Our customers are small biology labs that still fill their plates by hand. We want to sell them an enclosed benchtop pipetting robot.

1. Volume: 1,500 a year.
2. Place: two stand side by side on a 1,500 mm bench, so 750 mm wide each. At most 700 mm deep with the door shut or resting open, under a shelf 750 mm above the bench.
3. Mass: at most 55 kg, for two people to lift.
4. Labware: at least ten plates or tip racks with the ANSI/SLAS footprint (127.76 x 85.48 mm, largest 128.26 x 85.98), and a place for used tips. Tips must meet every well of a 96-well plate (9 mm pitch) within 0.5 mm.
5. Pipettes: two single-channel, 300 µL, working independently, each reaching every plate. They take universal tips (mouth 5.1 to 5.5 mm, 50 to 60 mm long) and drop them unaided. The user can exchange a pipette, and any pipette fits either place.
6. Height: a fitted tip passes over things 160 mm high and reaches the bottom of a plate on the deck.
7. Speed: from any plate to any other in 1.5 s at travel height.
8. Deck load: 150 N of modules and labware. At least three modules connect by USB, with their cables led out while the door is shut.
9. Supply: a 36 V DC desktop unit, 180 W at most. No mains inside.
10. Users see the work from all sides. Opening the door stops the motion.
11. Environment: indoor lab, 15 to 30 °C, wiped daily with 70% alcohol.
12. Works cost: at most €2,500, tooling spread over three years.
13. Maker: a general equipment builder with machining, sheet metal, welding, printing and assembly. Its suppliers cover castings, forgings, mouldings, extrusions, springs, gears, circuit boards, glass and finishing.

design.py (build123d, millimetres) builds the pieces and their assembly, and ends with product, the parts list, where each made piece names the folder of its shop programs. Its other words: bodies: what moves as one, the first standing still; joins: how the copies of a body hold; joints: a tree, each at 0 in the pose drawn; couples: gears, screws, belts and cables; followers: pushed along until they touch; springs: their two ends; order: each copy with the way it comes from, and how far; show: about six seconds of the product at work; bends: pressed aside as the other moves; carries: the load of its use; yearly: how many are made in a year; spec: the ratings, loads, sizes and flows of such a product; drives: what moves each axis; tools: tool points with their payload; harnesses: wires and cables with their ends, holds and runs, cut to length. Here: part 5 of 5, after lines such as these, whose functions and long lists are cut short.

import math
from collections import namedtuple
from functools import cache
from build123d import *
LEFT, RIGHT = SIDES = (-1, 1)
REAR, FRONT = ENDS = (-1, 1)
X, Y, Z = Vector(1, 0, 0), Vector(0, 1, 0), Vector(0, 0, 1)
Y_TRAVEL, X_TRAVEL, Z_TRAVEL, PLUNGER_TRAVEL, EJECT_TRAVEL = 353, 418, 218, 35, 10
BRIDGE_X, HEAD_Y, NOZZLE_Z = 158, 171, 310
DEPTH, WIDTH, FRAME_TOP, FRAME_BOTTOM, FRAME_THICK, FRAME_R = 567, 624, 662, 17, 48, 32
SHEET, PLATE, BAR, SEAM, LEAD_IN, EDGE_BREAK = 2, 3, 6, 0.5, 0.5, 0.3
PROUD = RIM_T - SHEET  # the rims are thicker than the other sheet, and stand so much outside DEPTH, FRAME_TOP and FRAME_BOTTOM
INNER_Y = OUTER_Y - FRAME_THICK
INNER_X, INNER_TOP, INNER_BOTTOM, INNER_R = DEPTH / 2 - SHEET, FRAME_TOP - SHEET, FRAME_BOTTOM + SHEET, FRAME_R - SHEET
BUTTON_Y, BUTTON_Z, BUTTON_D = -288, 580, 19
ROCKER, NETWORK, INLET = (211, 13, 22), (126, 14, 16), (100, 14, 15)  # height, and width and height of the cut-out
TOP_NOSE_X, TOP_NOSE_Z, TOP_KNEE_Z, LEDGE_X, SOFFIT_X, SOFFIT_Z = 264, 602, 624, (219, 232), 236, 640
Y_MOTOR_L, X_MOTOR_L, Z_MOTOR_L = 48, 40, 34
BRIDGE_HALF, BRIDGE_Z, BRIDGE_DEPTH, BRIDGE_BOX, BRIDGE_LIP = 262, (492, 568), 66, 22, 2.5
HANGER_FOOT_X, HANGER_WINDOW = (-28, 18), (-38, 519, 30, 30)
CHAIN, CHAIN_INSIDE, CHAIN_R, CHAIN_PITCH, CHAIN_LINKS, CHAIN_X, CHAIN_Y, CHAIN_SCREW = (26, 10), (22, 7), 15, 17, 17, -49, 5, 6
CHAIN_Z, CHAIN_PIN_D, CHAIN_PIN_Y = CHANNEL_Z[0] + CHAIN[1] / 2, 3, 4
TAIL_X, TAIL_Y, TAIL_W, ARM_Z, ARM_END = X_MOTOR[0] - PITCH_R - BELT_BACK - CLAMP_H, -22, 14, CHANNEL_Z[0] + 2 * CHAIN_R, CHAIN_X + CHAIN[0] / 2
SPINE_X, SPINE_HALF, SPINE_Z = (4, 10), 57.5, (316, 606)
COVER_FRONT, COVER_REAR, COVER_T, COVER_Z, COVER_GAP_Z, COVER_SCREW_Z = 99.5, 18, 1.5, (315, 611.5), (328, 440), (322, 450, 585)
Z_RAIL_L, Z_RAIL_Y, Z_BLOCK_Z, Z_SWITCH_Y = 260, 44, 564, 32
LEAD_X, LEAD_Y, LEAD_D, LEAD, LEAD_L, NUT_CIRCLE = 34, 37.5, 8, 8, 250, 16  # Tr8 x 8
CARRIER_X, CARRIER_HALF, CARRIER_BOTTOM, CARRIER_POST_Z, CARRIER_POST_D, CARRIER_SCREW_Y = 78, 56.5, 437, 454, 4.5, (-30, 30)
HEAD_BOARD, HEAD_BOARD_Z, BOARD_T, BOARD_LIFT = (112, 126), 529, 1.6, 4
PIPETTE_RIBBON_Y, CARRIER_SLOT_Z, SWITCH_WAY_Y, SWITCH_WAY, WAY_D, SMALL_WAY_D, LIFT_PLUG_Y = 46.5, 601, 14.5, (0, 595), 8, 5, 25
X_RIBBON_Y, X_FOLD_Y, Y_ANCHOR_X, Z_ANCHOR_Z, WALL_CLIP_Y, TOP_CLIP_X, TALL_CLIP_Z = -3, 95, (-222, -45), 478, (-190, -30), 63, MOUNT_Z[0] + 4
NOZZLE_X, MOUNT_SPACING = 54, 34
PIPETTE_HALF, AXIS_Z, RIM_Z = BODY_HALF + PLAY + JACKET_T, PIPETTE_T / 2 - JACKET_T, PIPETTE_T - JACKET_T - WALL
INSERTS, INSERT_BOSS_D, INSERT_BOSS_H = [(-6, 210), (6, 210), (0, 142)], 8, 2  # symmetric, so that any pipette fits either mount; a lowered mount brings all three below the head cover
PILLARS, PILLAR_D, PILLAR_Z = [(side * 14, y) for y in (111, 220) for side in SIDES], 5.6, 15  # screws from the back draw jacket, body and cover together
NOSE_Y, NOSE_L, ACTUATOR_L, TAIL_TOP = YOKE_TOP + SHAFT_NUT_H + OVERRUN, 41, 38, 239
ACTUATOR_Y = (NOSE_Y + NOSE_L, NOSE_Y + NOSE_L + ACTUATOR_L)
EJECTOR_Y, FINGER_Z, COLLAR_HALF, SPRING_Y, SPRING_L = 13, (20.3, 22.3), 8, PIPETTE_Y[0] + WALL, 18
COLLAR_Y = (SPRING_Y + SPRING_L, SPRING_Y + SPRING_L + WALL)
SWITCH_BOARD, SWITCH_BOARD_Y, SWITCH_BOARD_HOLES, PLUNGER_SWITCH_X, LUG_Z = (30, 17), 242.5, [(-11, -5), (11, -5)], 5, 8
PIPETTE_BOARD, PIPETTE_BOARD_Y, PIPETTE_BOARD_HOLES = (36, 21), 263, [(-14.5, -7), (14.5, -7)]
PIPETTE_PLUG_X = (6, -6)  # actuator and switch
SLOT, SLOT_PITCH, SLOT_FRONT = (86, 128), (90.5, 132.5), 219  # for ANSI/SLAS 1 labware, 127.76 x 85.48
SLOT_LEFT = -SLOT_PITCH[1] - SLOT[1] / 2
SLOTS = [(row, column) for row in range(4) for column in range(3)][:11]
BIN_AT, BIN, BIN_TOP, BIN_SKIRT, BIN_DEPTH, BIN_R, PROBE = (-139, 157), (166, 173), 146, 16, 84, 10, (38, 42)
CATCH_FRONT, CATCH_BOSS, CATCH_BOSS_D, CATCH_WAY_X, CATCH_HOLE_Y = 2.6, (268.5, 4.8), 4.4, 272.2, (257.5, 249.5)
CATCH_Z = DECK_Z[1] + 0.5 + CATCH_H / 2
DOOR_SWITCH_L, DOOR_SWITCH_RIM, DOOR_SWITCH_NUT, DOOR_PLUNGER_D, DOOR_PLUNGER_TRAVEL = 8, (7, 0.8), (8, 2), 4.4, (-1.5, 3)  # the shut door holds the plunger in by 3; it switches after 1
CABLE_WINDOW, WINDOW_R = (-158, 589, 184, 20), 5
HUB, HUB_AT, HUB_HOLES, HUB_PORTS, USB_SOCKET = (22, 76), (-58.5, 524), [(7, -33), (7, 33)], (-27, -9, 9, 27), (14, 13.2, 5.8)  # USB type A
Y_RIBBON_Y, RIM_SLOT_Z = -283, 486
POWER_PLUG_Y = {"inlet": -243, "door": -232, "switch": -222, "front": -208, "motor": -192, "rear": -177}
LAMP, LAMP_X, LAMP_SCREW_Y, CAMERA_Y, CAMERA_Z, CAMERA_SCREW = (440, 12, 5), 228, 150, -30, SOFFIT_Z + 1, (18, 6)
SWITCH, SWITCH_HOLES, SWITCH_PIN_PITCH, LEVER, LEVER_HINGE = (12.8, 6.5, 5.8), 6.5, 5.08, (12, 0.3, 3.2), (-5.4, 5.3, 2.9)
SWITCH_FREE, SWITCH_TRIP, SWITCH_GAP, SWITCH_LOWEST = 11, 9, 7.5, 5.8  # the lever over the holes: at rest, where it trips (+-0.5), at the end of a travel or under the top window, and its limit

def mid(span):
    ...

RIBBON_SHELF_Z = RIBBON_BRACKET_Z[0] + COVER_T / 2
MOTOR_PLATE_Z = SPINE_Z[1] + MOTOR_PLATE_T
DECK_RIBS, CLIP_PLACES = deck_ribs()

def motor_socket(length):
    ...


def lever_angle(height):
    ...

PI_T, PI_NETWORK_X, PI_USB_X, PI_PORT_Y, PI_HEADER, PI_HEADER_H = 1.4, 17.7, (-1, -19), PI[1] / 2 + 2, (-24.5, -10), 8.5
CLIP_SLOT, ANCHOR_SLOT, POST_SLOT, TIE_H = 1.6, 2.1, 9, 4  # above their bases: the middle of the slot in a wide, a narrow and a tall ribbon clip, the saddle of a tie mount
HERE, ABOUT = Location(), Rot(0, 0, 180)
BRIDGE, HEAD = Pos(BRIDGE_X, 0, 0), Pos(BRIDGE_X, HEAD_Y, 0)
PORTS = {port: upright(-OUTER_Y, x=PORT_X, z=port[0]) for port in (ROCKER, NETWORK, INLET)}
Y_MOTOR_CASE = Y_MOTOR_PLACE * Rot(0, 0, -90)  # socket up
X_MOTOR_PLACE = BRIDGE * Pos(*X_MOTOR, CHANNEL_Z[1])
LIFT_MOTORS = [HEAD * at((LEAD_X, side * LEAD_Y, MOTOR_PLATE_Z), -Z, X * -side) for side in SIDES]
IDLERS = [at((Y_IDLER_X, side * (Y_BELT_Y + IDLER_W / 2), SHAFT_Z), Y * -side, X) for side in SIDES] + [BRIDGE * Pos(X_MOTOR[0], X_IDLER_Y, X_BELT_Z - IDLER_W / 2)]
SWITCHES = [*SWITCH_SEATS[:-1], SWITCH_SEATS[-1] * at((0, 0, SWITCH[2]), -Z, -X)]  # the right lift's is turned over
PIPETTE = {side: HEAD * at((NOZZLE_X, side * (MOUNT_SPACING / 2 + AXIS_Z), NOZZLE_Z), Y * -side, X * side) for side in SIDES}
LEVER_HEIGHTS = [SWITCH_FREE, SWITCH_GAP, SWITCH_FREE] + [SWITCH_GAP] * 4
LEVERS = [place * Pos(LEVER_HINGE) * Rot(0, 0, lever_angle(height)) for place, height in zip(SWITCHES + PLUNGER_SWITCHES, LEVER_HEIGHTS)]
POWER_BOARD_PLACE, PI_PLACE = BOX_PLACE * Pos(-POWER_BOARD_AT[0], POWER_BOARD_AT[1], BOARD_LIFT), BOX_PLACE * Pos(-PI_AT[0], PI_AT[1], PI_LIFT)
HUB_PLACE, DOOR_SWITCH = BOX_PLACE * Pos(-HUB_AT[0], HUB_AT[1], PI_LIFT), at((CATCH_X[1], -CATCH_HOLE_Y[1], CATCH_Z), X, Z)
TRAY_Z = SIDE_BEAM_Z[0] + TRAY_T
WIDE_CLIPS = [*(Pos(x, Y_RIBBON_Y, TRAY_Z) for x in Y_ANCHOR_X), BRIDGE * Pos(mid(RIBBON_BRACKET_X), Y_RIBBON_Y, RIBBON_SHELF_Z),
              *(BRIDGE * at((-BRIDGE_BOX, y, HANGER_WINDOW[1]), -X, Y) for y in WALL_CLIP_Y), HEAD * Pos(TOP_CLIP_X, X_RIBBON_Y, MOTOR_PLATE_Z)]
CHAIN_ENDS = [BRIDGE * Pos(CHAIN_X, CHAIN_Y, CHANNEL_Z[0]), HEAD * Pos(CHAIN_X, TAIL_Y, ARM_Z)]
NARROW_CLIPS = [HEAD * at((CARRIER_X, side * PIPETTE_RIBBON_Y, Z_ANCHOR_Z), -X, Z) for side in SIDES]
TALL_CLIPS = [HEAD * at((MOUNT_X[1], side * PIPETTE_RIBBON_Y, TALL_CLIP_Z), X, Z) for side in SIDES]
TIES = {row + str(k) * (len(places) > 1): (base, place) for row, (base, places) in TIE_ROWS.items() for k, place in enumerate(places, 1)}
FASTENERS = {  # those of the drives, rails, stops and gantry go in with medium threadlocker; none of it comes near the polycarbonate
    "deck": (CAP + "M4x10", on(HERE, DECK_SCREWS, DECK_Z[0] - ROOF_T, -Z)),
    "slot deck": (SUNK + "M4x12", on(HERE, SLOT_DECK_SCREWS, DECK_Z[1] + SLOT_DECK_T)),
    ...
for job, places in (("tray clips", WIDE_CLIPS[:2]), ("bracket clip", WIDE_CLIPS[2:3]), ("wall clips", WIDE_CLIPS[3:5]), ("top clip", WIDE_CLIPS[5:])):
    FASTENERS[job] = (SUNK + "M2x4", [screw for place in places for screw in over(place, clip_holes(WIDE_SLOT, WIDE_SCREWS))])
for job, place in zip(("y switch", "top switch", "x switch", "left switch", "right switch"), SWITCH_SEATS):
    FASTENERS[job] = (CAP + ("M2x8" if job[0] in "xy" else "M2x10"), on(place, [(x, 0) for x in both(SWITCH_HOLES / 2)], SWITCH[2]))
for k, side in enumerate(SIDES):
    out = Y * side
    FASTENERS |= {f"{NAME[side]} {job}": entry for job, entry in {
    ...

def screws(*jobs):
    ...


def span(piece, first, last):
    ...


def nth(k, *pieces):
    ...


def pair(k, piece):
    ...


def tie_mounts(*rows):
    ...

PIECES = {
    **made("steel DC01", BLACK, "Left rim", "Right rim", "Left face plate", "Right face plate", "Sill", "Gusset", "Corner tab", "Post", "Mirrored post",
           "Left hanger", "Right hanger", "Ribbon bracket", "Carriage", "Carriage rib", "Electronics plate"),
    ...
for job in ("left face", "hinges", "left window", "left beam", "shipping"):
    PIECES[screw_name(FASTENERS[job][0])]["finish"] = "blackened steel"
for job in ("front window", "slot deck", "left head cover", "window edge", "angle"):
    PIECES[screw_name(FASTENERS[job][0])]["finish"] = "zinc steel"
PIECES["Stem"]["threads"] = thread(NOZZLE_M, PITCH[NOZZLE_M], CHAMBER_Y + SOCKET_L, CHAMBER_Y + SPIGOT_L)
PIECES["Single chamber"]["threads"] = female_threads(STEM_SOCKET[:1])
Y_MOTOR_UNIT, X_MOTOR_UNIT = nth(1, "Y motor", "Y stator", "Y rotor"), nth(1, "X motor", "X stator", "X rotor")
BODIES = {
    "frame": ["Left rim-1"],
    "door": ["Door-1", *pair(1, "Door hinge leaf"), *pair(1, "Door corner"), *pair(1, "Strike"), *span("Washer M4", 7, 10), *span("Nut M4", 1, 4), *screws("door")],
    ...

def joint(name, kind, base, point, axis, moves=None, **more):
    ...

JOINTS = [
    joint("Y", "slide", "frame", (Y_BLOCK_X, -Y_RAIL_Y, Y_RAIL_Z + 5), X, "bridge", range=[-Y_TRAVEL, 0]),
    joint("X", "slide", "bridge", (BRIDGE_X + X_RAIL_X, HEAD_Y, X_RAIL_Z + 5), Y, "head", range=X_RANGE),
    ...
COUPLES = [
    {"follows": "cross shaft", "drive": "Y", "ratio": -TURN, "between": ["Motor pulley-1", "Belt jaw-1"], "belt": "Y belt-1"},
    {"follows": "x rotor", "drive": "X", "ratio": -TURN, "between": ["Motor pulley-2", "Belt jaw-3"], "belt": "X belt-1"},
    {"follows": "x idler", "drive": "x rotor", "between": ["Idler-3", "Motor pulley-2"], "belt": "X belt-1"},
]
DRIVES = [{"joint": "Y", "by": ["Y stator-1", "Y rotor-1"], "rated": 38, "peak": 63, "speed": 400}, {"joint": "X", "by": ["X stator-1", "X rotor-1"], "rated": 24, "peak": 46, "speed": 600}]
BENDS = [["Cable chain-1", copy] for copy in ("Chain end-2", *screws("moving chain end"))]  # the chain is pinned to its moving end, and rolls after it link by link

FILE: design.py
# Magnets, the cable guard's spacers, and the door's shoes and strikes are bonded with two-part epoxy.
JOINS = [["Bearing outer ring-1", "Drive bracket-2", "press"], ["Bearing inner ring-1", "Cross shaft-1", "press"], ["Bin-1", "Bin base-1", "rests"], ["Cable chain-1", "Chain end-1", "snap"],
         *([copy, "Carriage-1", "weld"] for copy in pair(1, "Carriage rib")), ["Circlip-1", "Cross shaft-1", "snap"],
         *([copy, "Bridge-1", "press"] for copy in pair(4, "Dowel") + pair(1, "Diamond pin")), *([copy, "Spine-1", "press"] for copy in ("Dowel-9", "Diamond pin-3")),
         ["Magnet-1", "Catch block-1", "glue"], ["Magnet-2", "Catch block-2", "glue"], ["Magnet-3", "Catch block-2", "glue"],
         *([copy, "Cable guard-1", "glue"] for copy in pair(1, "Guard spacer")),
         ["Cable holder-1", "Left face plate-1", "magnet"], ["Rear cable holder-1", "Left rim-1", "magnet"],
         *([copy, "Left face plate-1", "snap"] for copy in nth(1, "Power switch", "Network socket", "Power inlet")),
         *([copy, "Electronics plate-1", "press"] for copy in span("Standoff", 1, 4) + span("Computer standoff", 1, 6) + pair(1, "Clinch nut")),
         *([copy, "Board carrier-1", "press"] for copy in span("Standoff", 5, 8)),
         *([*tie_mounts(name), base, "glue"] for name, (base, _) in TIES.items())]
FOLLOWERS, SPRINGS, TOOLS = [{"joint": "door plunger", "between": ["Door plunger-1", "Strike-1"], "toward": 1}], [], []
Half = namedtuple("Half", "k side name title")  # one side of the robot, and the number of its copies
HALVES = [Half(1, LEFT, "left", "Left"), Half(2, RIGHT, "right", "Right")]


def bracket_pins(h):
    return [f"Dowel-{h.k}", f"Diamond pin-{3 + h.k}"]


def inserts(h):
    """Those in a pipette's body, and those in its cover."""
    return [span(piece, count * (h.k - 1) + 1, count * h.k) for piece, count in (("Insert", len(INSERTS)), ("Cover insert", len(PILLARS)))]


def handed(h, piece):
    """The rear one, then the front one."""
    return nth(h.k, piece, f"Mirrored {piece.lower()}")[::-h.side]


def frame_nuts(h):
    """The pieces of a side frame that carry square nuts, each with its own."""
    nuts = iter(span("Square weld nut", 8 * h.k - 7, 8 * h.k))
    return {copy: [next(nuts) for _ in range(count)] for copies in zip(pair(h.k, "Corner tab"), pair(h.k, "Beam plate"), handed(h, "Post")) for copy, count in zip(copies, (1, 1, 2))}


for h, lift, plunger, pulley in zip(HALVES, "ZA", "BC", ("Motor pulley-1", "Shaft pulley-1")):
    band, (body, cover, chamber, seal, crosshead, ejector) = f"{h.title} rim-1", (f"Single {part}-{h.k}" for part in ("body", "cover", "chamber", "seal plate", "yoke", "ejector"))
    nozzle = (PIPETTE[h.side] * Pos(0, 0, AXIS_Z)).position
    BODIES |= {f"{h.name} idler": [f"Idler-{h.k}"], f"{h.name} screw": [f"Lead screw-{h.k}"], f"{h.name} ejector": [ejector], f"{h.name} plunger": [*nth(h.k, "Actuator shaft", "Shaft nut", "Single keeper", "Piston"), crosshead, *screws(f"{h.name} keeper")],
               f"{h.name} mount": [f"{h.title} mount-1", body, cover, chamber, seal, *nth(h.k, "Pipette jacket", "Piston seal", "Stem", "Nozzle seal", "Sleeve spring"), *sum(inserts(h), []), *pair(1 + h.k, "Dowel"),
                                   *nth(h.k, "Lift block", "Lead nut", "Actuator", "Actuator plate", "Actuator nose", "Switch board", "Plunger switch", "Pipette board", "Tall ribbon clip", "Top stop"),
                                   *screws(*(f"{h.name} {job}" for job in ("mount", "nut", "top stop", "tall clip", "pipette", "seal", "chamber", "actuator plate", "actuator", "pipette boards", "pipette cover")))]}
    JOINTS += [joint(f"{h.name} idler", "hinge", "frame", IDLERS[h.k - 1].position, Y),
               joint(lift, "slide", "head", (BRIDGE_X + SPINE_X[1] + 4, HEAD_Y + h.side * Z_RAIL_Y, Z_BLOCK_Z), Z, f"{h.name} mount", range=[-Z_TRAVEL, 0]),
               joint(f"{h.name} screw", "hinge", "head", LIFT_MOTORS[h.k - 1].position, Z),
               joint(plunger, "slide", f"{h.name} mount", nozzle + Z * NOSE_Y, Z, f"{h.name} plunger", range=[-PLUNGER_TRAVEL, 0]),
               joint(f"{h.name} ejector", "slide", f"{h.name} mount", nozzle + Z * 50, Z, range=[-EJECT_TRAVEL, 0])]
    COUPLES += [{"follows": f"{h.name} idler", "drive": "cross shaft", "between": [f"Idler-{h.k}", pulley], "belt": f"Y belt-{h.k}"},
                {"follows": f"{h.name} screw", "drive": lift, "ratio": -360 / LEAD, "between": nth(h.k, "Lead screw", "Lead nut"), "unit": True}]
    DRIVES += [{"joint": lift, "by": nth(h.k, "Lift stator", "Lead screw"), "rated": 45, "peak": 85, "speed": 100},
               {"joint": plunger, "by": nth(h.k, "Actuator", "Actuator shaft"), "rated": 40, "peak": 60, "speed": 40}]
    FOLLOWERS.append({"joint": f"{h.name} ejector", "between": [ejector, crosshead], "toward": 1})
    TOOLS.append({"on": f"Stem-{h.k}", "at": nozzle, "payload_kg": 0.02})
    SPRINGS.append({"copy": f"Sleeve spring-{h.k}", "from": [f"{h.name} mount", nozzle + Z * SPRING_Y], "to": [f"{h.name} ejector", nozzle + Z * COLLAR_Y[0]]})
    # The frames are TIG welded in stitches from inside; the nuts are projection welded.
    JOINS += [[copy, band, "weld"] for copy in [f"Sill-{h.k}", *frame_nuts(h), *pair(h.k, "Gusset"), *pair(h.k, "Weld nut")]]
    JOINS += [[nut, copy, "weld"] for copy, nuts in frame_nuts(h).items() for nut in nuts]
    JOINS += [[copy, f"Sill-{h.k}", "weld"] for copy in handed(h, "Post")] + [[copy, post_copy, "weld"] for copy, post_copy in zip(nth(h.k, "Rear flange", "Hinge bracket"), handed(h, "Post"))]
    JOINS += [[f"Door corner-{h.k}", "Door-1", "glue"], [*nth(h.k, "Strike", "Door corner"), "glue"], [*nth(h.k, "Plunger switch", "Switch board"), "solder"]]
    JOINS += [[copy, f"{h.title} {base}-1", "press"] for copies, base in ((bracket_pins(h), "side beam"), (pair(1 + h.k, "Dowel"), "mount")) for copy in copies]
    JOINS += [[copy, base, "press"] for copies, base in zip(inserts(h), (body, cover)) for copy in copies]

HOMING = [("Y", 0, "frame", "Y block-1"), ("X", 2, "head", "End stop-4"), ("Z", 3, "head", "Lift block-1"), ("A", 4, "head", "Lift block-2"),
          ("B", 5, "left mount", "Actuator shaft-1"), ("C", 6, "right mount", "Actuator shaft-2")]
for axis, k, base, cam in HOMING:
    name, copy, angle = f"{axis} lever", (span("Limit lever", 1, 5) + pair(1, "Plunger lever"))[k], lever_angle(LEVER_HEIGHTS[k])
    BODIES[name] = [copy]
    JOINTS.append(joint(name, "hinge", base, LEVERS[k].position, Plane(LEVERS[k]).z_dir, range=[lever_angle(height) - angle for height in (SWITCH_LOWEST, SWITCH_FREE)]))
    FOLLOWERS.append({"joint": name, "between": [copy, cam], "toward": 1})  # by the switch's own spring


# ---- Order of assembly

def put(copies, way=None, travel=40, **more):
    return {"put": [copies] if isinstance(copies, str) else copies, **({"from": way, "travel": travel} if way is not None else {}), **more}


def drive_in(job, which=slice(None)):
    """Screws go in along their own axes."""
    standard, places = FASTENERS[job]
    return put(screws(job)[which], Plane(places[which][0]).z_dir, float(standard.split("x")[1]) + 6)


def singly(job):
    return [drive_in(job, slice(k, k + 1)) for k in range(len(screws(job)))]


def group(name, steps, way=None, travel=60, **more):
    return [{"group": name, "steps": steps}, put("@" + name, way, travel, **more)]


def frame_steps(h):
    out = Y * h.side
    nutted = [step for copy, nuts in frame_nuts(h).items() for step in group(f"{copy.lower()} with nuts", [put(copy), put(nuts, -out, 50)], -out if copy in handed(h, "Post") else out)]
    return [put(f"{h.title} rim-1"), put(pair(h.k, "Weld nut"), Z), put([f"Sill-{h.k}", *pair(h.k, "Gusset")], -out), *nutted, put(nth(h.k, "Rear flange", "Hinge bracket"), -out)]


def side_beam_steps(h):
    inward = Y * -h.side
    in_tray = [put(copies, path=[Z * 20, Y * 50]) for copies in (pair(1, "Wide ribbon clip"), screws("tray clips")) if h.side == LEFT]
    steps = [put(f"{h.title} side beam-1"), *in_tray, put(bracket_pins(h), Z, 80), put(f"Y rail-{h.k}", Z, 80), drive_in(f"{h.name} rail"), put(f"Y block-{h.k}", X, 160), put(f"End stop-{h.k}", Z, 80), drive_in(f"{h.name} stop")]
    if h.side == LEFT:
        drive = [put(Y_MOTOR_UNIT), put("Motor pulley-1", -Y), *singly("y pulley"), put("Drive bracket-1", -Y), drive_in("y motor"), put("Coupling-1", Y), *singly("coupling")[:2]]
        steps += [put(nth(1, "Limit switch", "Limit lever"), path=[Y * 4, Z * 70]), drive_in("y switch"), put(tie_mounts("web"), inward)]
    else:
        drive = [put("Drive bracket-2"), put(nth(1, "Bearing outer ring", "Bearing inner ring"), Y), *group("shaft", [put("Cross shaft-1"), put("Circlip-1", Y)], -Y), put("Shaft pulley-1", Y), *singly("shaft pulley")]
    return steps + [*group(f"{h.name} drive", drive, Z, 80), drive_in(f"{h.name} bracket"), put(f"Idler plate-{h.k}", inward), put(pair(h.k, "Thick washer"), inward), drive_in(f"{h.name} idler plate"), put(f"Idler spacer-{h.k}", inward),
                    put(nth(h.k, "Idler", "Idler race"), inward), put(f"Idler shim-{h.k}", inward), drive_in(f"{h.name} idler"), put(f"Y belt-{h.k}", in_place="threaded")]  # the endless belts are slipped over their pulleys


def beam_fixing_steps(h):
    """The gantry lies level on the assembly fixture until both its beams are shimmed and screwed to the frames."""
    shims = [put(copy, path=[X * -32 * end, Y * 20 * h.side]) for copy, end in zip(pair(h.k, "Beam shim"), ENDS)]
    return shims + [put(copies[3 * k:3 * k + 3], path=[Y * -50 * h.side, X * 60 * end]) for copies in (span("Thick washer", 6 * h.k - 1, 6 * h.k + 4), screws(f"{h.name} beam")) for k, end in enumerate(ENDS)]


def pipette_steps(h):
    inward, part = Y * -h.side, lambda word: f"Single {word}-{h.k}"
    actuator = [put(nth(h.k, "Actuator", "Actuator nose", "Actuator shaft")), put(f"Actuator plate-{h.k}", -Z, 70), drive_in(f"{h.name} actuator plate"), put(f"Shaft nut-{h.k}", -Z)]
    plunger = [put(part("yoke")), put(f"Piston-{h.k}", -Z), put(part("keeper"), inward), drive_in(f"{h.name} keeper"), *group(f"{h.name} actuator", actuator, Z)]
    stem = group(f"{h.name} stem with its ring", [put(f"Stem-{h.k}"), put(f"Nozzle seal-{h.k}", Z)], -Z)
    works = [put(part("chamber")), *stem, put(f"Piston seal-{h.k}", Z), put(part("seal plate"), Z), drive_in(f"{h.name} seal"), *group(f"{h.name} plunger", plunger, Z),
             put(part("ejector"), -Z, 110), put(f"Sleeve spring-{h.k}", -Z, 90)]
    in_body, in_cover = inserts(h)
    return [put(part("body")), put(in_body, -inward), *group(f"{h.name} switch board", [put(f"Switch board-{h.k}"), put(nth(h.k, "Plunger switch", "Plunger lever"), inward)], inward),
            *group(f"{h.name} works", works, inward), drive_in(f"{h.name} chamber"), drive_in(f"{h.name} actuator"), put(f"Pipette board-{h.k}", inward), drive_in(f"{h.name} pipette boards"),
            *group(f"{h.name} cover", [put(part("cover")), put(in_cover, -inward)], inward), put(f"Pipette jacket-{h.k}", -inward), drive_in(f"{h.name} pipette cover")]


def mount_steps(h):
    return [put(nth(h.k + 3, "Limit switch", "Limit lever"), Z), drive_in(f"{h.name} switch"),
            *group(f"{h.name} dowelled mount", [put(f"{h.title} mount-1"), put(pair(1 + h.k, "Dowel"), Y * -h.side)], X), drive_in(f"{h.name} mount"), put(f"Lead nut-{h.k}", Z), drive_in(f"{h.name} nut"), put(f"Top stop-{h.k}", Z), drive_in(f"{h.name} top stop"), put(f"Tall ribbon clip-{h.k}", X), drive_in(f"{h.name} tall clip")]


LEFT_HALF, RIGHT_HALF = HALVES
BRIDGE_STEPS = [
    put("Bridge-1"), *(put([f"Dowel-{6 + h.k}", f"Diamond pin-{h.k}"], Y * h.side) for h in HALVES), put(X_MOTOR_UNIT, path=[Z * -3, X * -60]), drive_in("x motor"), put("Motor pulley-2", Z), *singly("x pulley"),
    put("X rail-1", Z), drive_in("x rail"), put("X block-1", Y, 130), put(pair(2, "End stop"), Z), drive_in("x stops"),
    put("Washer M5-1", -X), drive_in("x idler"), *(put(copies, Z) for copies in ("Washer M5-2", "Washer M5-3", "Idler spacer-3", nth(3, "Idler", "Idler race"), "Idler shim-3", "Nut M5-1")), put("X belt-1", in_place="threaded"),
    put(span("Board spacer", 1, 4), -X, 50), put("Bridge board-1", -X, 50), drive_in("bridge board"), put(span("Wide ribbon clip", 4, 5), -X, 50), drive_in("wall clips"), put("Chain end-1", -X, 50), drive_in("fixed chain end"),
    *group("carriage", [put("Carriage-1"), put(pair(1, "Carriage rib"), Z), put("Chain end-2", -Y), drive_in("moving chain end"), put("Belt spacer-1", -Y), put(nth(3, "Limit switch", "Limit lever"), Z), drive_in("x switch")], -X, 80),
    drive_in("carriage"), put("Belt jaw-3", path=[X * 2, Y * -20, Z * 40]), drive_in("x clamp"), put(pair(1, "Nut M3"), path=[X * 5, Y * -20, Z * 5]), put("Cable chain-1", -Y, 430),
    *(step for h in HALVES for step in (put(f"{h.title} hanger-1", Y * h.side), drive_in(f"{h.name} hanger"), put(f"Belt block-{h.k}", Z), drive_in(f"{h.name} belt block"))),
    *group("ribbon bracket", [put("Ribbon bracket-1"), put("Wide ribbon clip-3", Z), drive_in("bracket clip")], -Y), drive_in("ribbon bracket")]
HEAD_STEPS = [
    put("Spine-1"), put(["Dowel-9", "Diamond pin-3"], X), put("Spine grommet-1", X), put(pair(1, "Lift rail"), X), drive_in("lift rails"), put(pair(1, "Low stop"), X), drive_in("lift stops"), put(pair(1, "Lift block"), Z, 70), *mount_steps(LEFT_HALF), *mount_steps(RIGHT_HALF),
    *group("lift motors", [put("Motor plate-1"), *(put(nth(k, "Lift motor", "Lift stator", "Lead screw"), Z, 260) for k in (1, 2)), drive_in("lift motors"), put(["Wide ribbon clip-6", *tie_mounts("lift")], Z), drive_in("top clip"), put(tie_mounts("switches"), -Z)], Z, 260),  # the screws are wound through their nuts
    drive_in("motor plate"), *(step for h in HALVES for step in (*group(f"{h.name} pipette", pipette_steps(h), path=[Y * -4.5 * h.side, X * 100]), drive_in(f"{h.name} pipette"))),
    put("Carrier post-1", X, 100), drive_in("carrier post"),
    *group("carrier", [put("Board carrier-1"), put(span("Standoff", 5, 8), -X), put("Carrier grommet-1", X), put(pair(1, "Narrow ribbon clip"), -X), drive_in("carrier clips")], X), drive_in("carrier"),
    put("Motion board-1", X), drive_in("motion board"), put(pair(1, "Bracket spacer"), -X), put("Shipping bracket-1", -X), drive_in("shipping")]
GANTRY_STEPS = [
    *BRIDGE_STEPS, *group("head", HEAD_STEPS, X), drive_in("spine"), put("Head cover-1", X, 110), drive_in("left head cover"), drive_in("right head cover"),
    *(step for h in HALVES for step in (*group(f"{h.name} beam", side_beam_steps(h), Y * h.side, 80), drive_in(f"{h.name} block"),
                                        put(f"Belt jaw-{h.k}", path=[Z * 2, X * -30, Y * -30 * h.side]), drive_in(f"{h.name} clamp")))]
DOOR_STEPS = [put("Door-1"), put(pair(1, "Door corner"), -Z), put(pair(1, "Strike"), -X), *(put(nth(k, "Door hinge leaf", "Fixed hinge leaf"), X) for k in (1, 2)), drive_in("door"), put(span("Washer M4", 7, 10), -X), put(span("Nut M4", 1, 4), -X)]

ORDER = [
    *group("left frame", [*frame_steps(LEFT_HALF), put(tie_mounts("sill", "post", "top"), -Y, 50), put(tie_mounts("rim", "corner"), path=[X * 8, Z * -10, Y * 50])]), *group("gantry", GANTRY_STEPS, Y), *beam_fixing_steps(LEFT_HALF), put(nth(1, "Rear bottom beam", "Bottom beam"), -Z),
    *group("front beam", [put("Front top beam-1"), put("Lamp-2", -Z), drive_in("front lamp"), put(tie_mounts("soffit"), -Z)], X, 80),
    *group("rear beam", [put("Rear top beam-1"), put("Lamp-1", -Z), drive_in("rear lamp"), put(["Camera-1", *tie_mounts("nose")], X, 60), drive_in("camera"), put(nth(2, "Limit switch", "Limit lever"), X), drive_in("top switch")], Z, 70), drive_in("left cross beams"),
    *group("deck", [put("Base deck-1"), put("Bin base-1", Z), put("Probe cover-1", Z, 100), drive_in("bin"), put("Window angle-1", Z), drive_in("angle")], Y), put(screws("deck"), -Z),
    *group("right frame", frame_steps(RIGHT_HALF), Y, 110), drive_in("right cross beams"), *beam_fixing_steps(RIGHT_HALF), singly("coupling")[2], put(screws("coupling")[3], path=[X * 20, Z * -200]),
    *(step for k in range(1, 5) for step in group(f"foot {k}", [put(f"Foot-{k}"), put(f"Lock nut-{k}", Z)], -Z)),
    put("Button-1", X), put("Button nut-1", path=[X * -30, Y * 40]),
    put("Grommet-1", Y), *group("left catch", [put("Catch block-1"), put("Sensor nut-1", -Y), put(nth(1, "Door sensor", "Door plunger"), X), put("Magnet-1", X)], Y),
    *group("right catch", [put("Catch block-2"), put(span("Magnet", 2, 3), X)], -Y), *(put(screws(f"{h.name} catch"), path=[Y * 16 * h.side, Z * 10, Y * 50 * h.side]) for h in HALVES),
    *group("electronics", [put("Electronics plate-1"), put(span("Standoff", 1, 4) + span("Computer standoff", 1, 6) + pair(1, "Clinch nut"), X), put("Edge strip-1", -X), put(tie_mounts("plate"), -X)], -X), drive_in("electronics plate"),
    put("Power board-1", -X), drive_in("power board"), put(["Computer-1", "USB hub-1"], -X), drive_in("computer"),
    put("Side window-1", -Y), drive_in("left window"), put("Side window-2", Y), drive_in("right window"),
    *group("port plate", [put("Left face plate-1"), put(nth(1, "Power switch", "Network socket", "Power inlet"), -Y)], -Y), drive_in("left face"), put("Right face plate-1", Y), drive_in("right face"),
    put("Electronics cover-1", -X), drive_in("electronics cover"), put("Rear window-1", -X), drive_in("rear window"), put("Washer M3-1", -X), drive_in("window edge"),
    *group("cable guard", [put("Cable guard-1"), put(pair(1, "Guard spacer"), X)], -X), drive_in("cable guard"),
    *group("slot deck", [put("Slot deck-1"), put(span("Labware clip", 1, len(CLIP_PLACES)), -Z), drive_in("labware clips")], X, 480), drive_in("slot deck"), put("Bin-1", path=[Z * 100, X * 520]),
    put("Front window-1", X), put(pair(1, "Washer M4"), X), drive_in("front window"), *group("door", DOOR_STEPS, X), drive_in("hinges"),
    put("Top window-1", Z), put(span("Washer M4", 3, 6), Z), drive_in("top window"),
    *(step for h in HALVES for step in (put(f"Low cover-{h.k}", Y * h.side), drive_in(f"{h.name} low cover"))),
    put("Cable holder-1", -Y), put("Rear cable holder-1", -X)]


# ---- Wiring
# 36 V, 6 A from the desktop supply, so no mains enter the robot: inlet, rocker switch (it cuts all drives), 5 A fuse, power board. From there, behind 2 A, over the Y and X ribbons; behind 0.5 A to both lamps.
# 5 V, 3 A from the power board's converter: computer (40-way ribbon), its camera and the modules' hub (USB), status lamps and the Y driver's reference; behind 0.5 A, the button's ring and the X driver's reference.
# 5 V and 3.3 V, 0.15 A from the motion board's own converter and regulator: controller, switch inputs, and the pipettes' memories.
# Each motor has a DRV8825 (45 V, 2.5 A): Y on the power board, 1.75 A; X on the bridge board, 1.5 A; Z and A on the motion board, 1 A; B and C there too, 0.85 A, over the pipette ribbons.
# The six homing switches are normally closed and go to the controller; the plungers' run between two grounds and are filtered there. The button, and the door and top window switches in series, go to the computer, which stops the motion by HALT: both are normally open, and held closed by their panes. There are no brakes or encoders.

def phases(axis):
    return [f"{axis}_{end}" for end in ("A1", "A2", "B1", "B2")]


def pipette_ribbon(axis):
    return [*phases(axis), "GND", f"{axis}_HOME", "GND", "+3V3", f"{axis}_SDA", f"{axis}_SCL"]


MOTOR_AMPS = {"Y": 1.75, "X": 1.5, "Z": 1, "A": 1, "P": 0.85}  # at the crest of a phase; P is either plunger
CONTROL = ["TXD", "RXD", "RESET", "ISP", "HALT", "Y_STEP", "Y_DIR", "DISABLE", "Y_HOME"]
Y_RIBBON, X_RIBBON = ["+36V"] * 4 + ["GND"] * 4 + ["+5V", "GND"] + CONTROL + ["GND"], ["+36V"] * 3 + ["GND"] * 5 + CONTROL + ["X_STEP", "X_DIR", "GND"]
Y_RIBBON_FEED = ["+5V_FUSED" if net == "+5V" else net for net in Y_RIBBON]
INLET_PINS, DOOR_PINS, Y_SWITCH_PINS, PLUNGER_SWITCH_PINS = ["VIN", "GND"], ["DOOR", "GND"], ["Y_HOME", None, "GND"], ["P_HOME", "GND"]
FRONT_PINS, REAR_PINS = ["LAMP+", "LAMP-", "+5V_FUSED", "RING-", "BUTTON", "GND"], ["LAMP+", "LAMP-", None, "SHUT", "DOOR"]
HEAD_SWITCH_PINS = ["X_HOME", "GND", "Z_HOME", "GND", "A_HOME", "GND"]
PI_PINS = (dict.fromkeys((2, 4), "+5V") | dict.fromkeys((6, 9, 14, 20, 25, 30, 34, 39), "GND")
           | {8: "TXD", 10: "RXD", 12: "RESET", 16: "ISP", 18: "HALT", 29: "BUTTON", 31: "RING", 32: "LAMPS", 33: "LED1", 35: "LED2", 36: "LED3", 37: "LED4", 38: "SHUT"})


def plug(circuit, number, k=1, **more):
    return {"board": f"{circuit} board-{k}", "ref": f"J{number}", **more}


def placed(place, *local):
    return [(place * Pos(point)).position for point in local]


def terminal(copy, by, place, point, out, row=X, **more):
    origin, mouth, ahead, beside = placed(place, (0, 0, 0), point, out, row)
    return {"on": copy, "by": by, "at": mouth, "out": ahead - origin, "row": beside - origin, **more}


COM, NO, NC = -SWITCH_PIN_PITCH, 0, SWITCH_PIN_PITCH  # the tags of a microswitch


def switch_tags(k, contact=NC):
    return terminal(f"Limit switch-{k}", "solder", SWITCHES[k - 1], (mid((COM, contact)), -4.5, SWITCH[2] / 2), -Y, pitch=contact - COM, after=f"Limit switch-{k}")


def motor_plug(copy, place, length):
    return terminal(copy, "JST PH 4", place, motor_socket(length), -Y)


def ties(**bundles):
    """By name, with the diameter of the bundle that lies on the mount."""
    return {name: {"tie": tie_mounts(name)[0], "at": placed(TIES[name][1], (0, 0, TIE_H + d / 2))[0], "along": Plane(TIES[name][1]).x_dir} for name, d in bundles.items()}


def clips(piece, places, height=CLIP_SLOT, **numbers):
    return {name: {"by": f"{piece} ribbon clip-{k}", "at": placed(places[k - 1], (0, 0, height))[0], "along": Plane(places[k - 1]).x_dir, "row": Plane(places[k - 1]).y_dir} for name, k in numbers.items()}


def leads(start, nets, pins, end, gauge, colours, amps=0.02):
    return [[nets[pin - 1], f"{start}.{pin}", f"{end}.{k}", f"AWG{gauge} {colour}", amps] for k, (pin, colour) in enumerate(zip(pins, colours.split()), 1)]


def motor_leads(axis, gauge):
    return leads("driver", phases(axis), (1, 2, 3, 4), "motor", gauge, "black green red blue", MOTOR_AMPS[axis])


def ribbon(nets, amps, colour, far_nets=None, turned_round=False):
    cores = [[net if net == far else f"{net}>{far}", str(pin), str(len(nets) + 1 - pin if turned_round else pin), colour, amps if net in ("+36V", "GND") or net[-2:] in ("A1", "A2", "B1", "B2") else 0.02]
             for pin, (net, far) in enumerate(zip(nets, far_nets or nets), 1)]
    return [{"kind": f"FFC {len(nets)}-way 1.0 pitch", "from": "a", "to": "b", "cores": cores}]


def bonded(*via):
    return {"via": list(via), "cover": "bonded"}


def dressed(*via):
    return {"via": list(via), "dressed": True}


DOOR_PLUG = (222, -300, 26)  # behind the left face plate
WINDOW_Z, INSIDE_X, BEHIND_X = CABLE_WINDOW[1], 6 - INNER_X, -DEPTH / 2 - 6
BRIDGE_RIBBON_X, HEAD_RIBBON_X = -BRIDGE_BOX - BOARD_LIFT - BOARD_T - 1, CARRIER_X + SHEET + BOARD_LIFT + BOARD_T + 1


def through_window(name):
    return [(INSIDE_X, POWER_PLUG_Y[name] - 8, WINDOW_Z), (BEHIND_X + 3, POWER_PLUG_Y[name], WINDOW_Z - 1)]


HARNESSES = [
    {"name": "Frame loom", "after": screws("computer")[0],
     "ends": {"supply": plug("Power", 1), "y home": plug("Power", 5), "front": plug("Power", 6), "door": plug("Power", 8), "y switch": switch_tags(1),
              "inlet": terminal("Power inlet-1", "solder", PORTS[INLET], (0, 0, -22), -Z, pitch=6),
              "switch in": terminal("Power switch-1", "spade 4.8", PORTS[ROCKER], (0, -3.5, -14), -Z), "switch out": terminal("Power switch-1", "spade 4.8", PORTS[ROCKER], (0, 3.5, -14), -Z),
              "socket": terminal("Network socket-1", "RJ45", PORTS[NETWORK], (0, NETWORK[2] / 2 - 0.1, -24), Y), "network": terminal("Computer-1", "RJ45", PI_PLACE, (PI_NETWORK_X, PI_PORT_Y, PI_T + 7), Y),
              "sensor": {"by": "PicoBlade 2", "at": DOOR_PLUG, "out": -X, "row": Y, "mates": "Door switch lead.plug"},
              "button": terminal("Button-1", "solder", HERE, (DEPTH / 2 + PROUD - 30, BUTTON_Y, BUTTON_Z), -X, Y, pitch=3),
              "lamp": terminal("Lamp-2", "lead", HERE, (LAMP_X, -LAMP[0] / 2, SOFFIT_Z - 3), -Y, pitch=1.5)},
     "holds": ties(sill1=1.9, sill2=1.9, sill3=1.9, sill4=1.9, post1=1.9, post2=3.6, post3=6.4, post4=6.4, rim1=6.4, rim2=6.4, corner=7.2, rim3=2.9, top1=2.9, top2=2.9, top3=2.9, top4=2.9, plate=3.8, web1=2.3, web2=2.3, soffit=1.9),
     "runs": [["sensor", 45, "sill4", 121, "sill3", 121, "sill2", 121, "sill1", 104, (-235, -300, 30), "post1", 109, "post2", 110, "post3", 131, "post4", 97, "rim1", 45, "rim2", 50, "corner"],
              ["inlet", 130, (-270, -274, 160), "switch in"], ["inlet", 120, (-265, -275, 125), (-255, -291, 150), "post2"], ["switch out", 100, (-268, -275, 240), "post3"], ["socket", 146, (-256, -299, 215), "post3"],
              ["y switch", 65, (-266, -296, 574), "corner"], ["button", 45, "web2", 32, "web1", 50, "top4"], ["lamp", 38, "soffit", 55, (224, -278, SOFFIT_Z - 3), "top4"],
              ["top4", 136, "top3", 136, "top2", 136, "top1", 100, (-265, -290, 646), "rim3", 50, "corner"],
              *(["corner", length, *through_window(name), end] for name, end, length in (("inlet", "supply", 47), ("door", "door", 60), ("switch", "y home", 70), ("front", "front", 85))),
              ["corner", 108, (-DEPTH / 2, -232, WINDOW_Z + 6), "plate", 68, "network"]],
     "wires": [["+36V_IN", "inlet.1", "switch in.1", "AWG18 red", 5], ["VIN", "switch out.1", "supply.1", "AWG18 red", 5], ["GND", "inlet.2", "supply.2", "AWG18 black", 5],
               *leads("door", DOOR_PINS, (1, 2), "sensor", 26, "white black"), *leads("y home", Y_SWITCH_PINS, (1, 3), "y switch", 26, "yellow black"),
               *leads("front", FRONT_PINS, (1, 2), "lamp", 26, "red black", 0.11), *leads("front", FRONT_PINS, (3, 4, 5, 6), "button", 26, "orange blue white black")],
     "cables": [{"kind": "Cat6 slim", "d": 3.8, "from": "socket", "to": "network"}]},
    {"name": "Door switch lead", "after": screws("computer")[0],
     "ends": {"switch": terminal("Door sensor-1", "lead", DOOR_SWITCH, (0, 0, -DOOR_SWITCH_L), -Z, pitch=1.2, after="Door sensor-1"), "plug": {"by": "PicoBlade 2", "at": DOOR_PLUG, "out": X, "row": Y, "mates": "Frame loom.sensor", "fitted_in_place": True}},
     "runs": [["switch", 118, (264, -254, CATCH_Z), (269, -259, CATCH_Z), (CATCH_WAY_X, -INNER_Y - SHEET, CATCH_Z), (266, -285, 56), (245, -300, 30), "plug"]], "wires": leads("plug", DOOR_PINS, (1, 2), "switch", 28, "white black")},
    {"name": "Rear loom", "after": screws("computer")[0],
     "ends": {"driver": plug("Power", 4), "rear": plug("Power", 7), "motor": motor_plug("Y motor-1", Y_MOTOR_CASE, Y_MOTOR_L), "top switch": switch_tags(2, NO),
              "lamp": terminal("Lamp-1", "lead", HERE, (-LAMP_X, 8 - LAMP[0] / 2, SOFFIT_Z - LAMP[2]), -Z, Y, pitch=1.5)},
     "holds": ties(nose1=4.1),
     "runs": [["motor", 60, (-245, -215, 628), "nose1"], ["lamp", 55, (-238, -200, 627), "nose1"], ["top switch", 65, (-222, -195, 628), "nose1"],
              *(["nose1", length, (INSIDE_X, POWER_PLUG_Y[name], WINDOW_Z), end] for name, end, length in (("motor", "driver", 55), ("rear", "rear", 55)))],
     "wires": [*motor_leads("Y", 24), *leads("rear", REAR_PINS, (1, 2), "lamp", 26, "red black", 0.11), *leads("rear", REAR_PINS, (4, 5), "top switch", 26, "grey white")]},
    {"name": "Camera cable", "after": screws("computer")[0],
     "ends": {"camera": terminal("Camera-1", "lead", HERE, (6 - LEDGE_X[0], CAMERA_Y - 14, SOFFIT_Z + 2), -Y), "usb": terminal("Computer-1", "USB-A", PI_PLACE, (PI_USB_X[0], PI_PORT_Y, PI_T + 11.5), Y)},
     "holds": ties(nose2=2.6), "runs": [["camera", 82, (-225, -72, 629), "nose2", 60, (-DEPTH / 2 + 5, -100, WINDOW_Z + 3), "usb"]], "cables": [{"kind": "USB cable", "d": 2.6, "from": "camera", "to": "usb", "amps": 0.2}]},
    {"name": "Hub lead", "after": screws("computer")[0],
     "ends": {"hub": terminal("USB hub-1", "lead", HUB_PLACE, (-4, HUB[1] / 2, PI_T + 2.5), Y), "usb": terminal("Computer-1", "USB-A", PI_PLACE, (PI_USB_X[1], PI_PORT_Y, PI_T + 11.5), Y)},
     "runs": [["hub", 64, *placed(HUB_PLACE, (9, 69, 9)), "usb"]], "cables": [{"kind": "USB cable", "d": 2.6, "from": "hub", "to": "usb", "amps": 0.5}]},
    {"name": "Computer ribbon", "after": screws("computer")[0],
     "ends": {"a": plug("Power", 2, exit=Y), "b": terminal("Computer-1", "IDC 2x20", PI_PLACE, (*PI_HEADER, PI_T + PI_HEADER_H), Z, Y, exit=-Y)}, "runs": [["a", 84, "b"]],
     "cables": [{"kind": "ribbon 40-way", "from": "a", "to": "b", "cores": [[net, str(pin), str(pin), "grey", {"+5V": 0.7, "GND": 0.2}.get(net, 0.01)] for pin, net in sorted(PI_PINS.items())]}]},
    {"name": "Y ribbon", "after": screws("computer")[0], "ends": {"a": plug("Power", 3), "b": plug("Bridge", 1)}, "holds": clips("Wide", WIDE_CLIPS, rear=1, anchor=2, bracket=3, wall1=4, wall2=5),
     "runs": [dressed("a", 75, (-DEPTH / 2 - BOARD_LIFT - BOARD_T - 1, Y_RIBBON_Y, TRAY_Z + CLIP_SLOT), "rear", 177, "anchor"), ["anchor", 312, (BRIDGE_X + 34, Y_RIBBON_Y, 516), "bracket"],
              dressed("bracket", 138, *placed(BRIDGE, (BRIDGE_RIBBON_X, Y_RIBBON_Y, RIBBON_SHELF_Z + CLIP_SLOT), (BRIDGE_RIBBON_X, Y_RIBBON_Y, HANGER_WINDOW[1])), "wall1", 160, "wall2", 87, "b")],
     "cables": ribbon(Y_RIBBON_FEED, 0.43, "black", Y_RIBBON)},
    {"name": "X ribbon", "after": screws("spine")[0], "ends": {"a": plug("Bridge", 2), "b": plug("Motion", 1)},
     "holds": clips("Wide", WIDE_CLIPS, top=6) | {name: {"by": f"Chain end-{k + 1}", "at": CHAIN_ENDS[k].position + Z * CHAIN[1] / 2, "along": -Y, "row": X} for k, name in enumerate(("anchor", "arm"))},
     "runs": [dressed("a", 118, *placed(BRIDGE, *((x, X_FOLD_Y, CHAIN_Z) for x in (BRIDGE_RIBBON_X, CHAIN_X))), "anchor"), {"via": ["anchor", CHAIN_LINKS * CHAIN_PITCH + TAIL_W, "arm"], "chain": True},
              dressed("arm", 238, *placed(HEAD, *((x, X_RIBBON_Y, z) for x, z in ((CHAIN_X, CHAIN_Z + 2 * CHAIN_R), (TAIL_X - 3, CHAIN_Z + 2 * CHAIN_R), (TAIL_X - 3, 578), (-42, 578), (-7, MOTOR_PLATE_Z + CLIP_SLOT)))), "top",
                      48, *placed(HEAD, (HEAD_RIBBON_X, X_RIBBON_Y, MOTOR_PLATE_Z + CLIP_SLOT + 2)), "b")],
     "cables": ribbon(X_RIBBON, 0.37, "black", turned_round=True)},
    {"name": "X motor lead", "after": screws("bridge board")[0], "ends": {"driver": plug("Bridge", 3), "motor": motor_plug("X motor-1", X_MOTOR_PLACE, X_MOTOR_L)},
     "runs": [["driver", 57, "motor"]], "wires": motor_leads("X", 24)},
    {"name": "Head switches", "after": screws("spine")[0], "ends": {"inputs": plug("Motion", 6), "x": switch_tags(3), "z": switch_tags(4), "a": switch_tags(5)}, "holds": ties(switches=2.3),
     "runs": [["x", 94, *placed(HEAD, (-27, 8, 586), (-11, *SWITCH_WAY), (mid(SPINE_X), *SWITCH_WAY)), "switches"],
              *([end, 62, *placed(HEAD, (13, side * 23, 601), (16, side * 9, 601)), "switches"] for end, side in zip("za", SIDES)),
              ["switches", 80, *placed(HEAD, (CARRIER_X, SWITCH_WAY_Y, CARRIER_SLOT_Z - 1), (COVER_FRONT - 5, SWITCH_WAY_Y, 590)), "inputs"]],
     "wires": [wire for k, (end, colour) in enumerate(zip("xza", ("yellow", "white", "grey"))) for wire in leads("inputs", HEAD_SWITCH_PINS, (2 * k + 1, 2 * k + 2), end, 28, colour + " black")]},
]
for h, lift, plunger in zip(HALVES, "ZA", "BC"):
    y, inside, works = h.side * PIPETTE_RIBBON_Y, screws(f"{h.name} pipette boards")[0], PIPETTE[h.side]
    mouth_y = h.side * (MOUNT_SPACING / 2 + AXIS_Z - LUG_Z - BOARD_T - 1)
    HARNESSES += [
        {"name": f"{lift} motor lead", "after": screws("motion board")[0], "ends": {"driver": plug("Motion", 1 + h.k, keyed="by length"), "motor": motor_plug(f"Lift motor-{h.k}", LIFT_MOTORS[h.k - 1], Z_MOTOR_L)},
         "holds": ties(**{f"lift{h.k}": 2.3}), "runs": [["motor", 55, *placed(HEAD, (45, h.side * 7, 628)), f"lift{h.k}", 39, *placed(HEAD, (87, h.side * LIFT_PLUG_Y, 610)), "driver"]], "wires": motor_leads(lift, 26)},
        {"name": f"{h.title} pipette ribbon", "after": screws("motion board")[0], "ends": {"a": plug("Motion", 3 + h.k), "b": plug("Pipette", 1, h.k, after=screws(f"{h.name} pipette cover")[0])}, "holds": clips("Narrow", NARROW_CLIPS, ANCHOR_SLOT, anchor=h.k) | clips("Tall", TALL_CLIPS, POST_SLOT, mount=h.k),
         "runs": [bonded("a", 138, *placed(HEAD, *((x, y, CARRIER_SLOT_Z) for x in (HEAD_RIBBON_X, CARRIER_X - ANCHOR_SLOT))), "anchor"), bonded("anchor", 188, *placed(HEAD, (65, y, 428)), "mount"),
                  bonded("mount", 76, *placed(HEAD, (NOZZLE_X, y, 584), (NOZZLE_X, mid((y, mouth_y)), 599)), "b")],  # an unscrewed pipette comes forward and down on this tail until its plug is clear of the head cover
         "wires": [[net, f"a.{pin}", f"b.{pin}", "AWG28 flex white", amps] for net, pin, _, _, amps in ribbon(pipette_ribbon(plunger), 0.6, "white", pipette_ribbon("P"))[0]["cores"]]},
        {"name": f"{plunger} motor lead", "after": inside, "ends": {"driver": plug("Pipette", 2, h.k), "motor": terminal(f"Actuator-{h.k}", "lead", works, (8, ACTUATOR_Y[1], AXIS_Z + 4), Y, pitch=1)},
         "runs": [["motor", 41, *placed(works, (8, SWITCH_BOARD_Y + 3, RIM_Z - 4)), "driver"]], "wires": motor_leads("P", 28)},
        {"name": f"{plunger} switch lead", "after": inside, "ends": {"input": plug("Pipette", 3, h.k), "switch": plug("Switch", 1, h.k)}, "runs": [["input", 13.5, *placed(works, (PIPETTE_PLUG_X[1], mid((SWITCH_BOARD_Y, PIPETTE_BOARD_Y)), RIM_Z - 4)), "switch"]],
         "wires": leads("input", PLUNGER_SWITCH_PINS, (1, 2), "switch", 30, "yellow black")}]



def above(side, x, y):
    return {"Y": x - BRIDGE_X - NOZZLE_X, "X": y - HEAD_Y - side * MOUNT_SPACING / 2}


def slot(number):
    row, column = SLOTS[number - 1]
    return SLOT_FRONT - row * SLOT_PITCH[0] - SLOT[0] / 2, SLOT_LEFT + column * SLOT_PITCH[1] + SLOT[1] / 2


STROKE = PLUNGER_TRAVEL - EJECT_TRAVEL
SHOW = [({**above(LEFT, *slot(5)), "B": -STROKE}, 0.8), ({"Z": -180}, 1.8), ({"B": 0}, 0.7), ({"Z": -120}, 0.6), (above(LEFT, *slot(1)), 0.5), ({"Z": -180}, 0.6), ({"B": -STROKE}, 0.7),
        ({**above(RIGHT, *slot(7)), "Z": -60, "A": -120}, 1.2), ({"A": -180, "C": -STROKE}, 0.7), ({"A": -80}, 1), (above(RIGHT, BIN_AT[0], BIN_AT[1] + 30), 0.9), ({"B": -PLUNGER_TRAVEL, "C": -PLUNGER_TRAVEL}, 0.4)]

product = {
    "name": "Benchtop liquid handling robot", "yearly": 1500, "pieces": PIECES, "bodies": BODIES, "joins": JOINS, "joints": JOINTS, "couples": COUPLES, "drives": DRIVES, "tools": TOOLS,
    "followers": FOLLOWERS, "springs": SPRINGS, "bends": BENDS, "harnesses": HARNESSES, "order": ORDER, "show": [{"move": move, "seconds": seconds} for move, seconds in SHOW],
    "carries": [{"on": ["Slot deck-1"], "newtons": 150}],  # a thermal cycler, modules and filled labware
    "spec": {"grams": 49000, "size": [None, 630, 660], "volts": 36, "watts": 180},
}
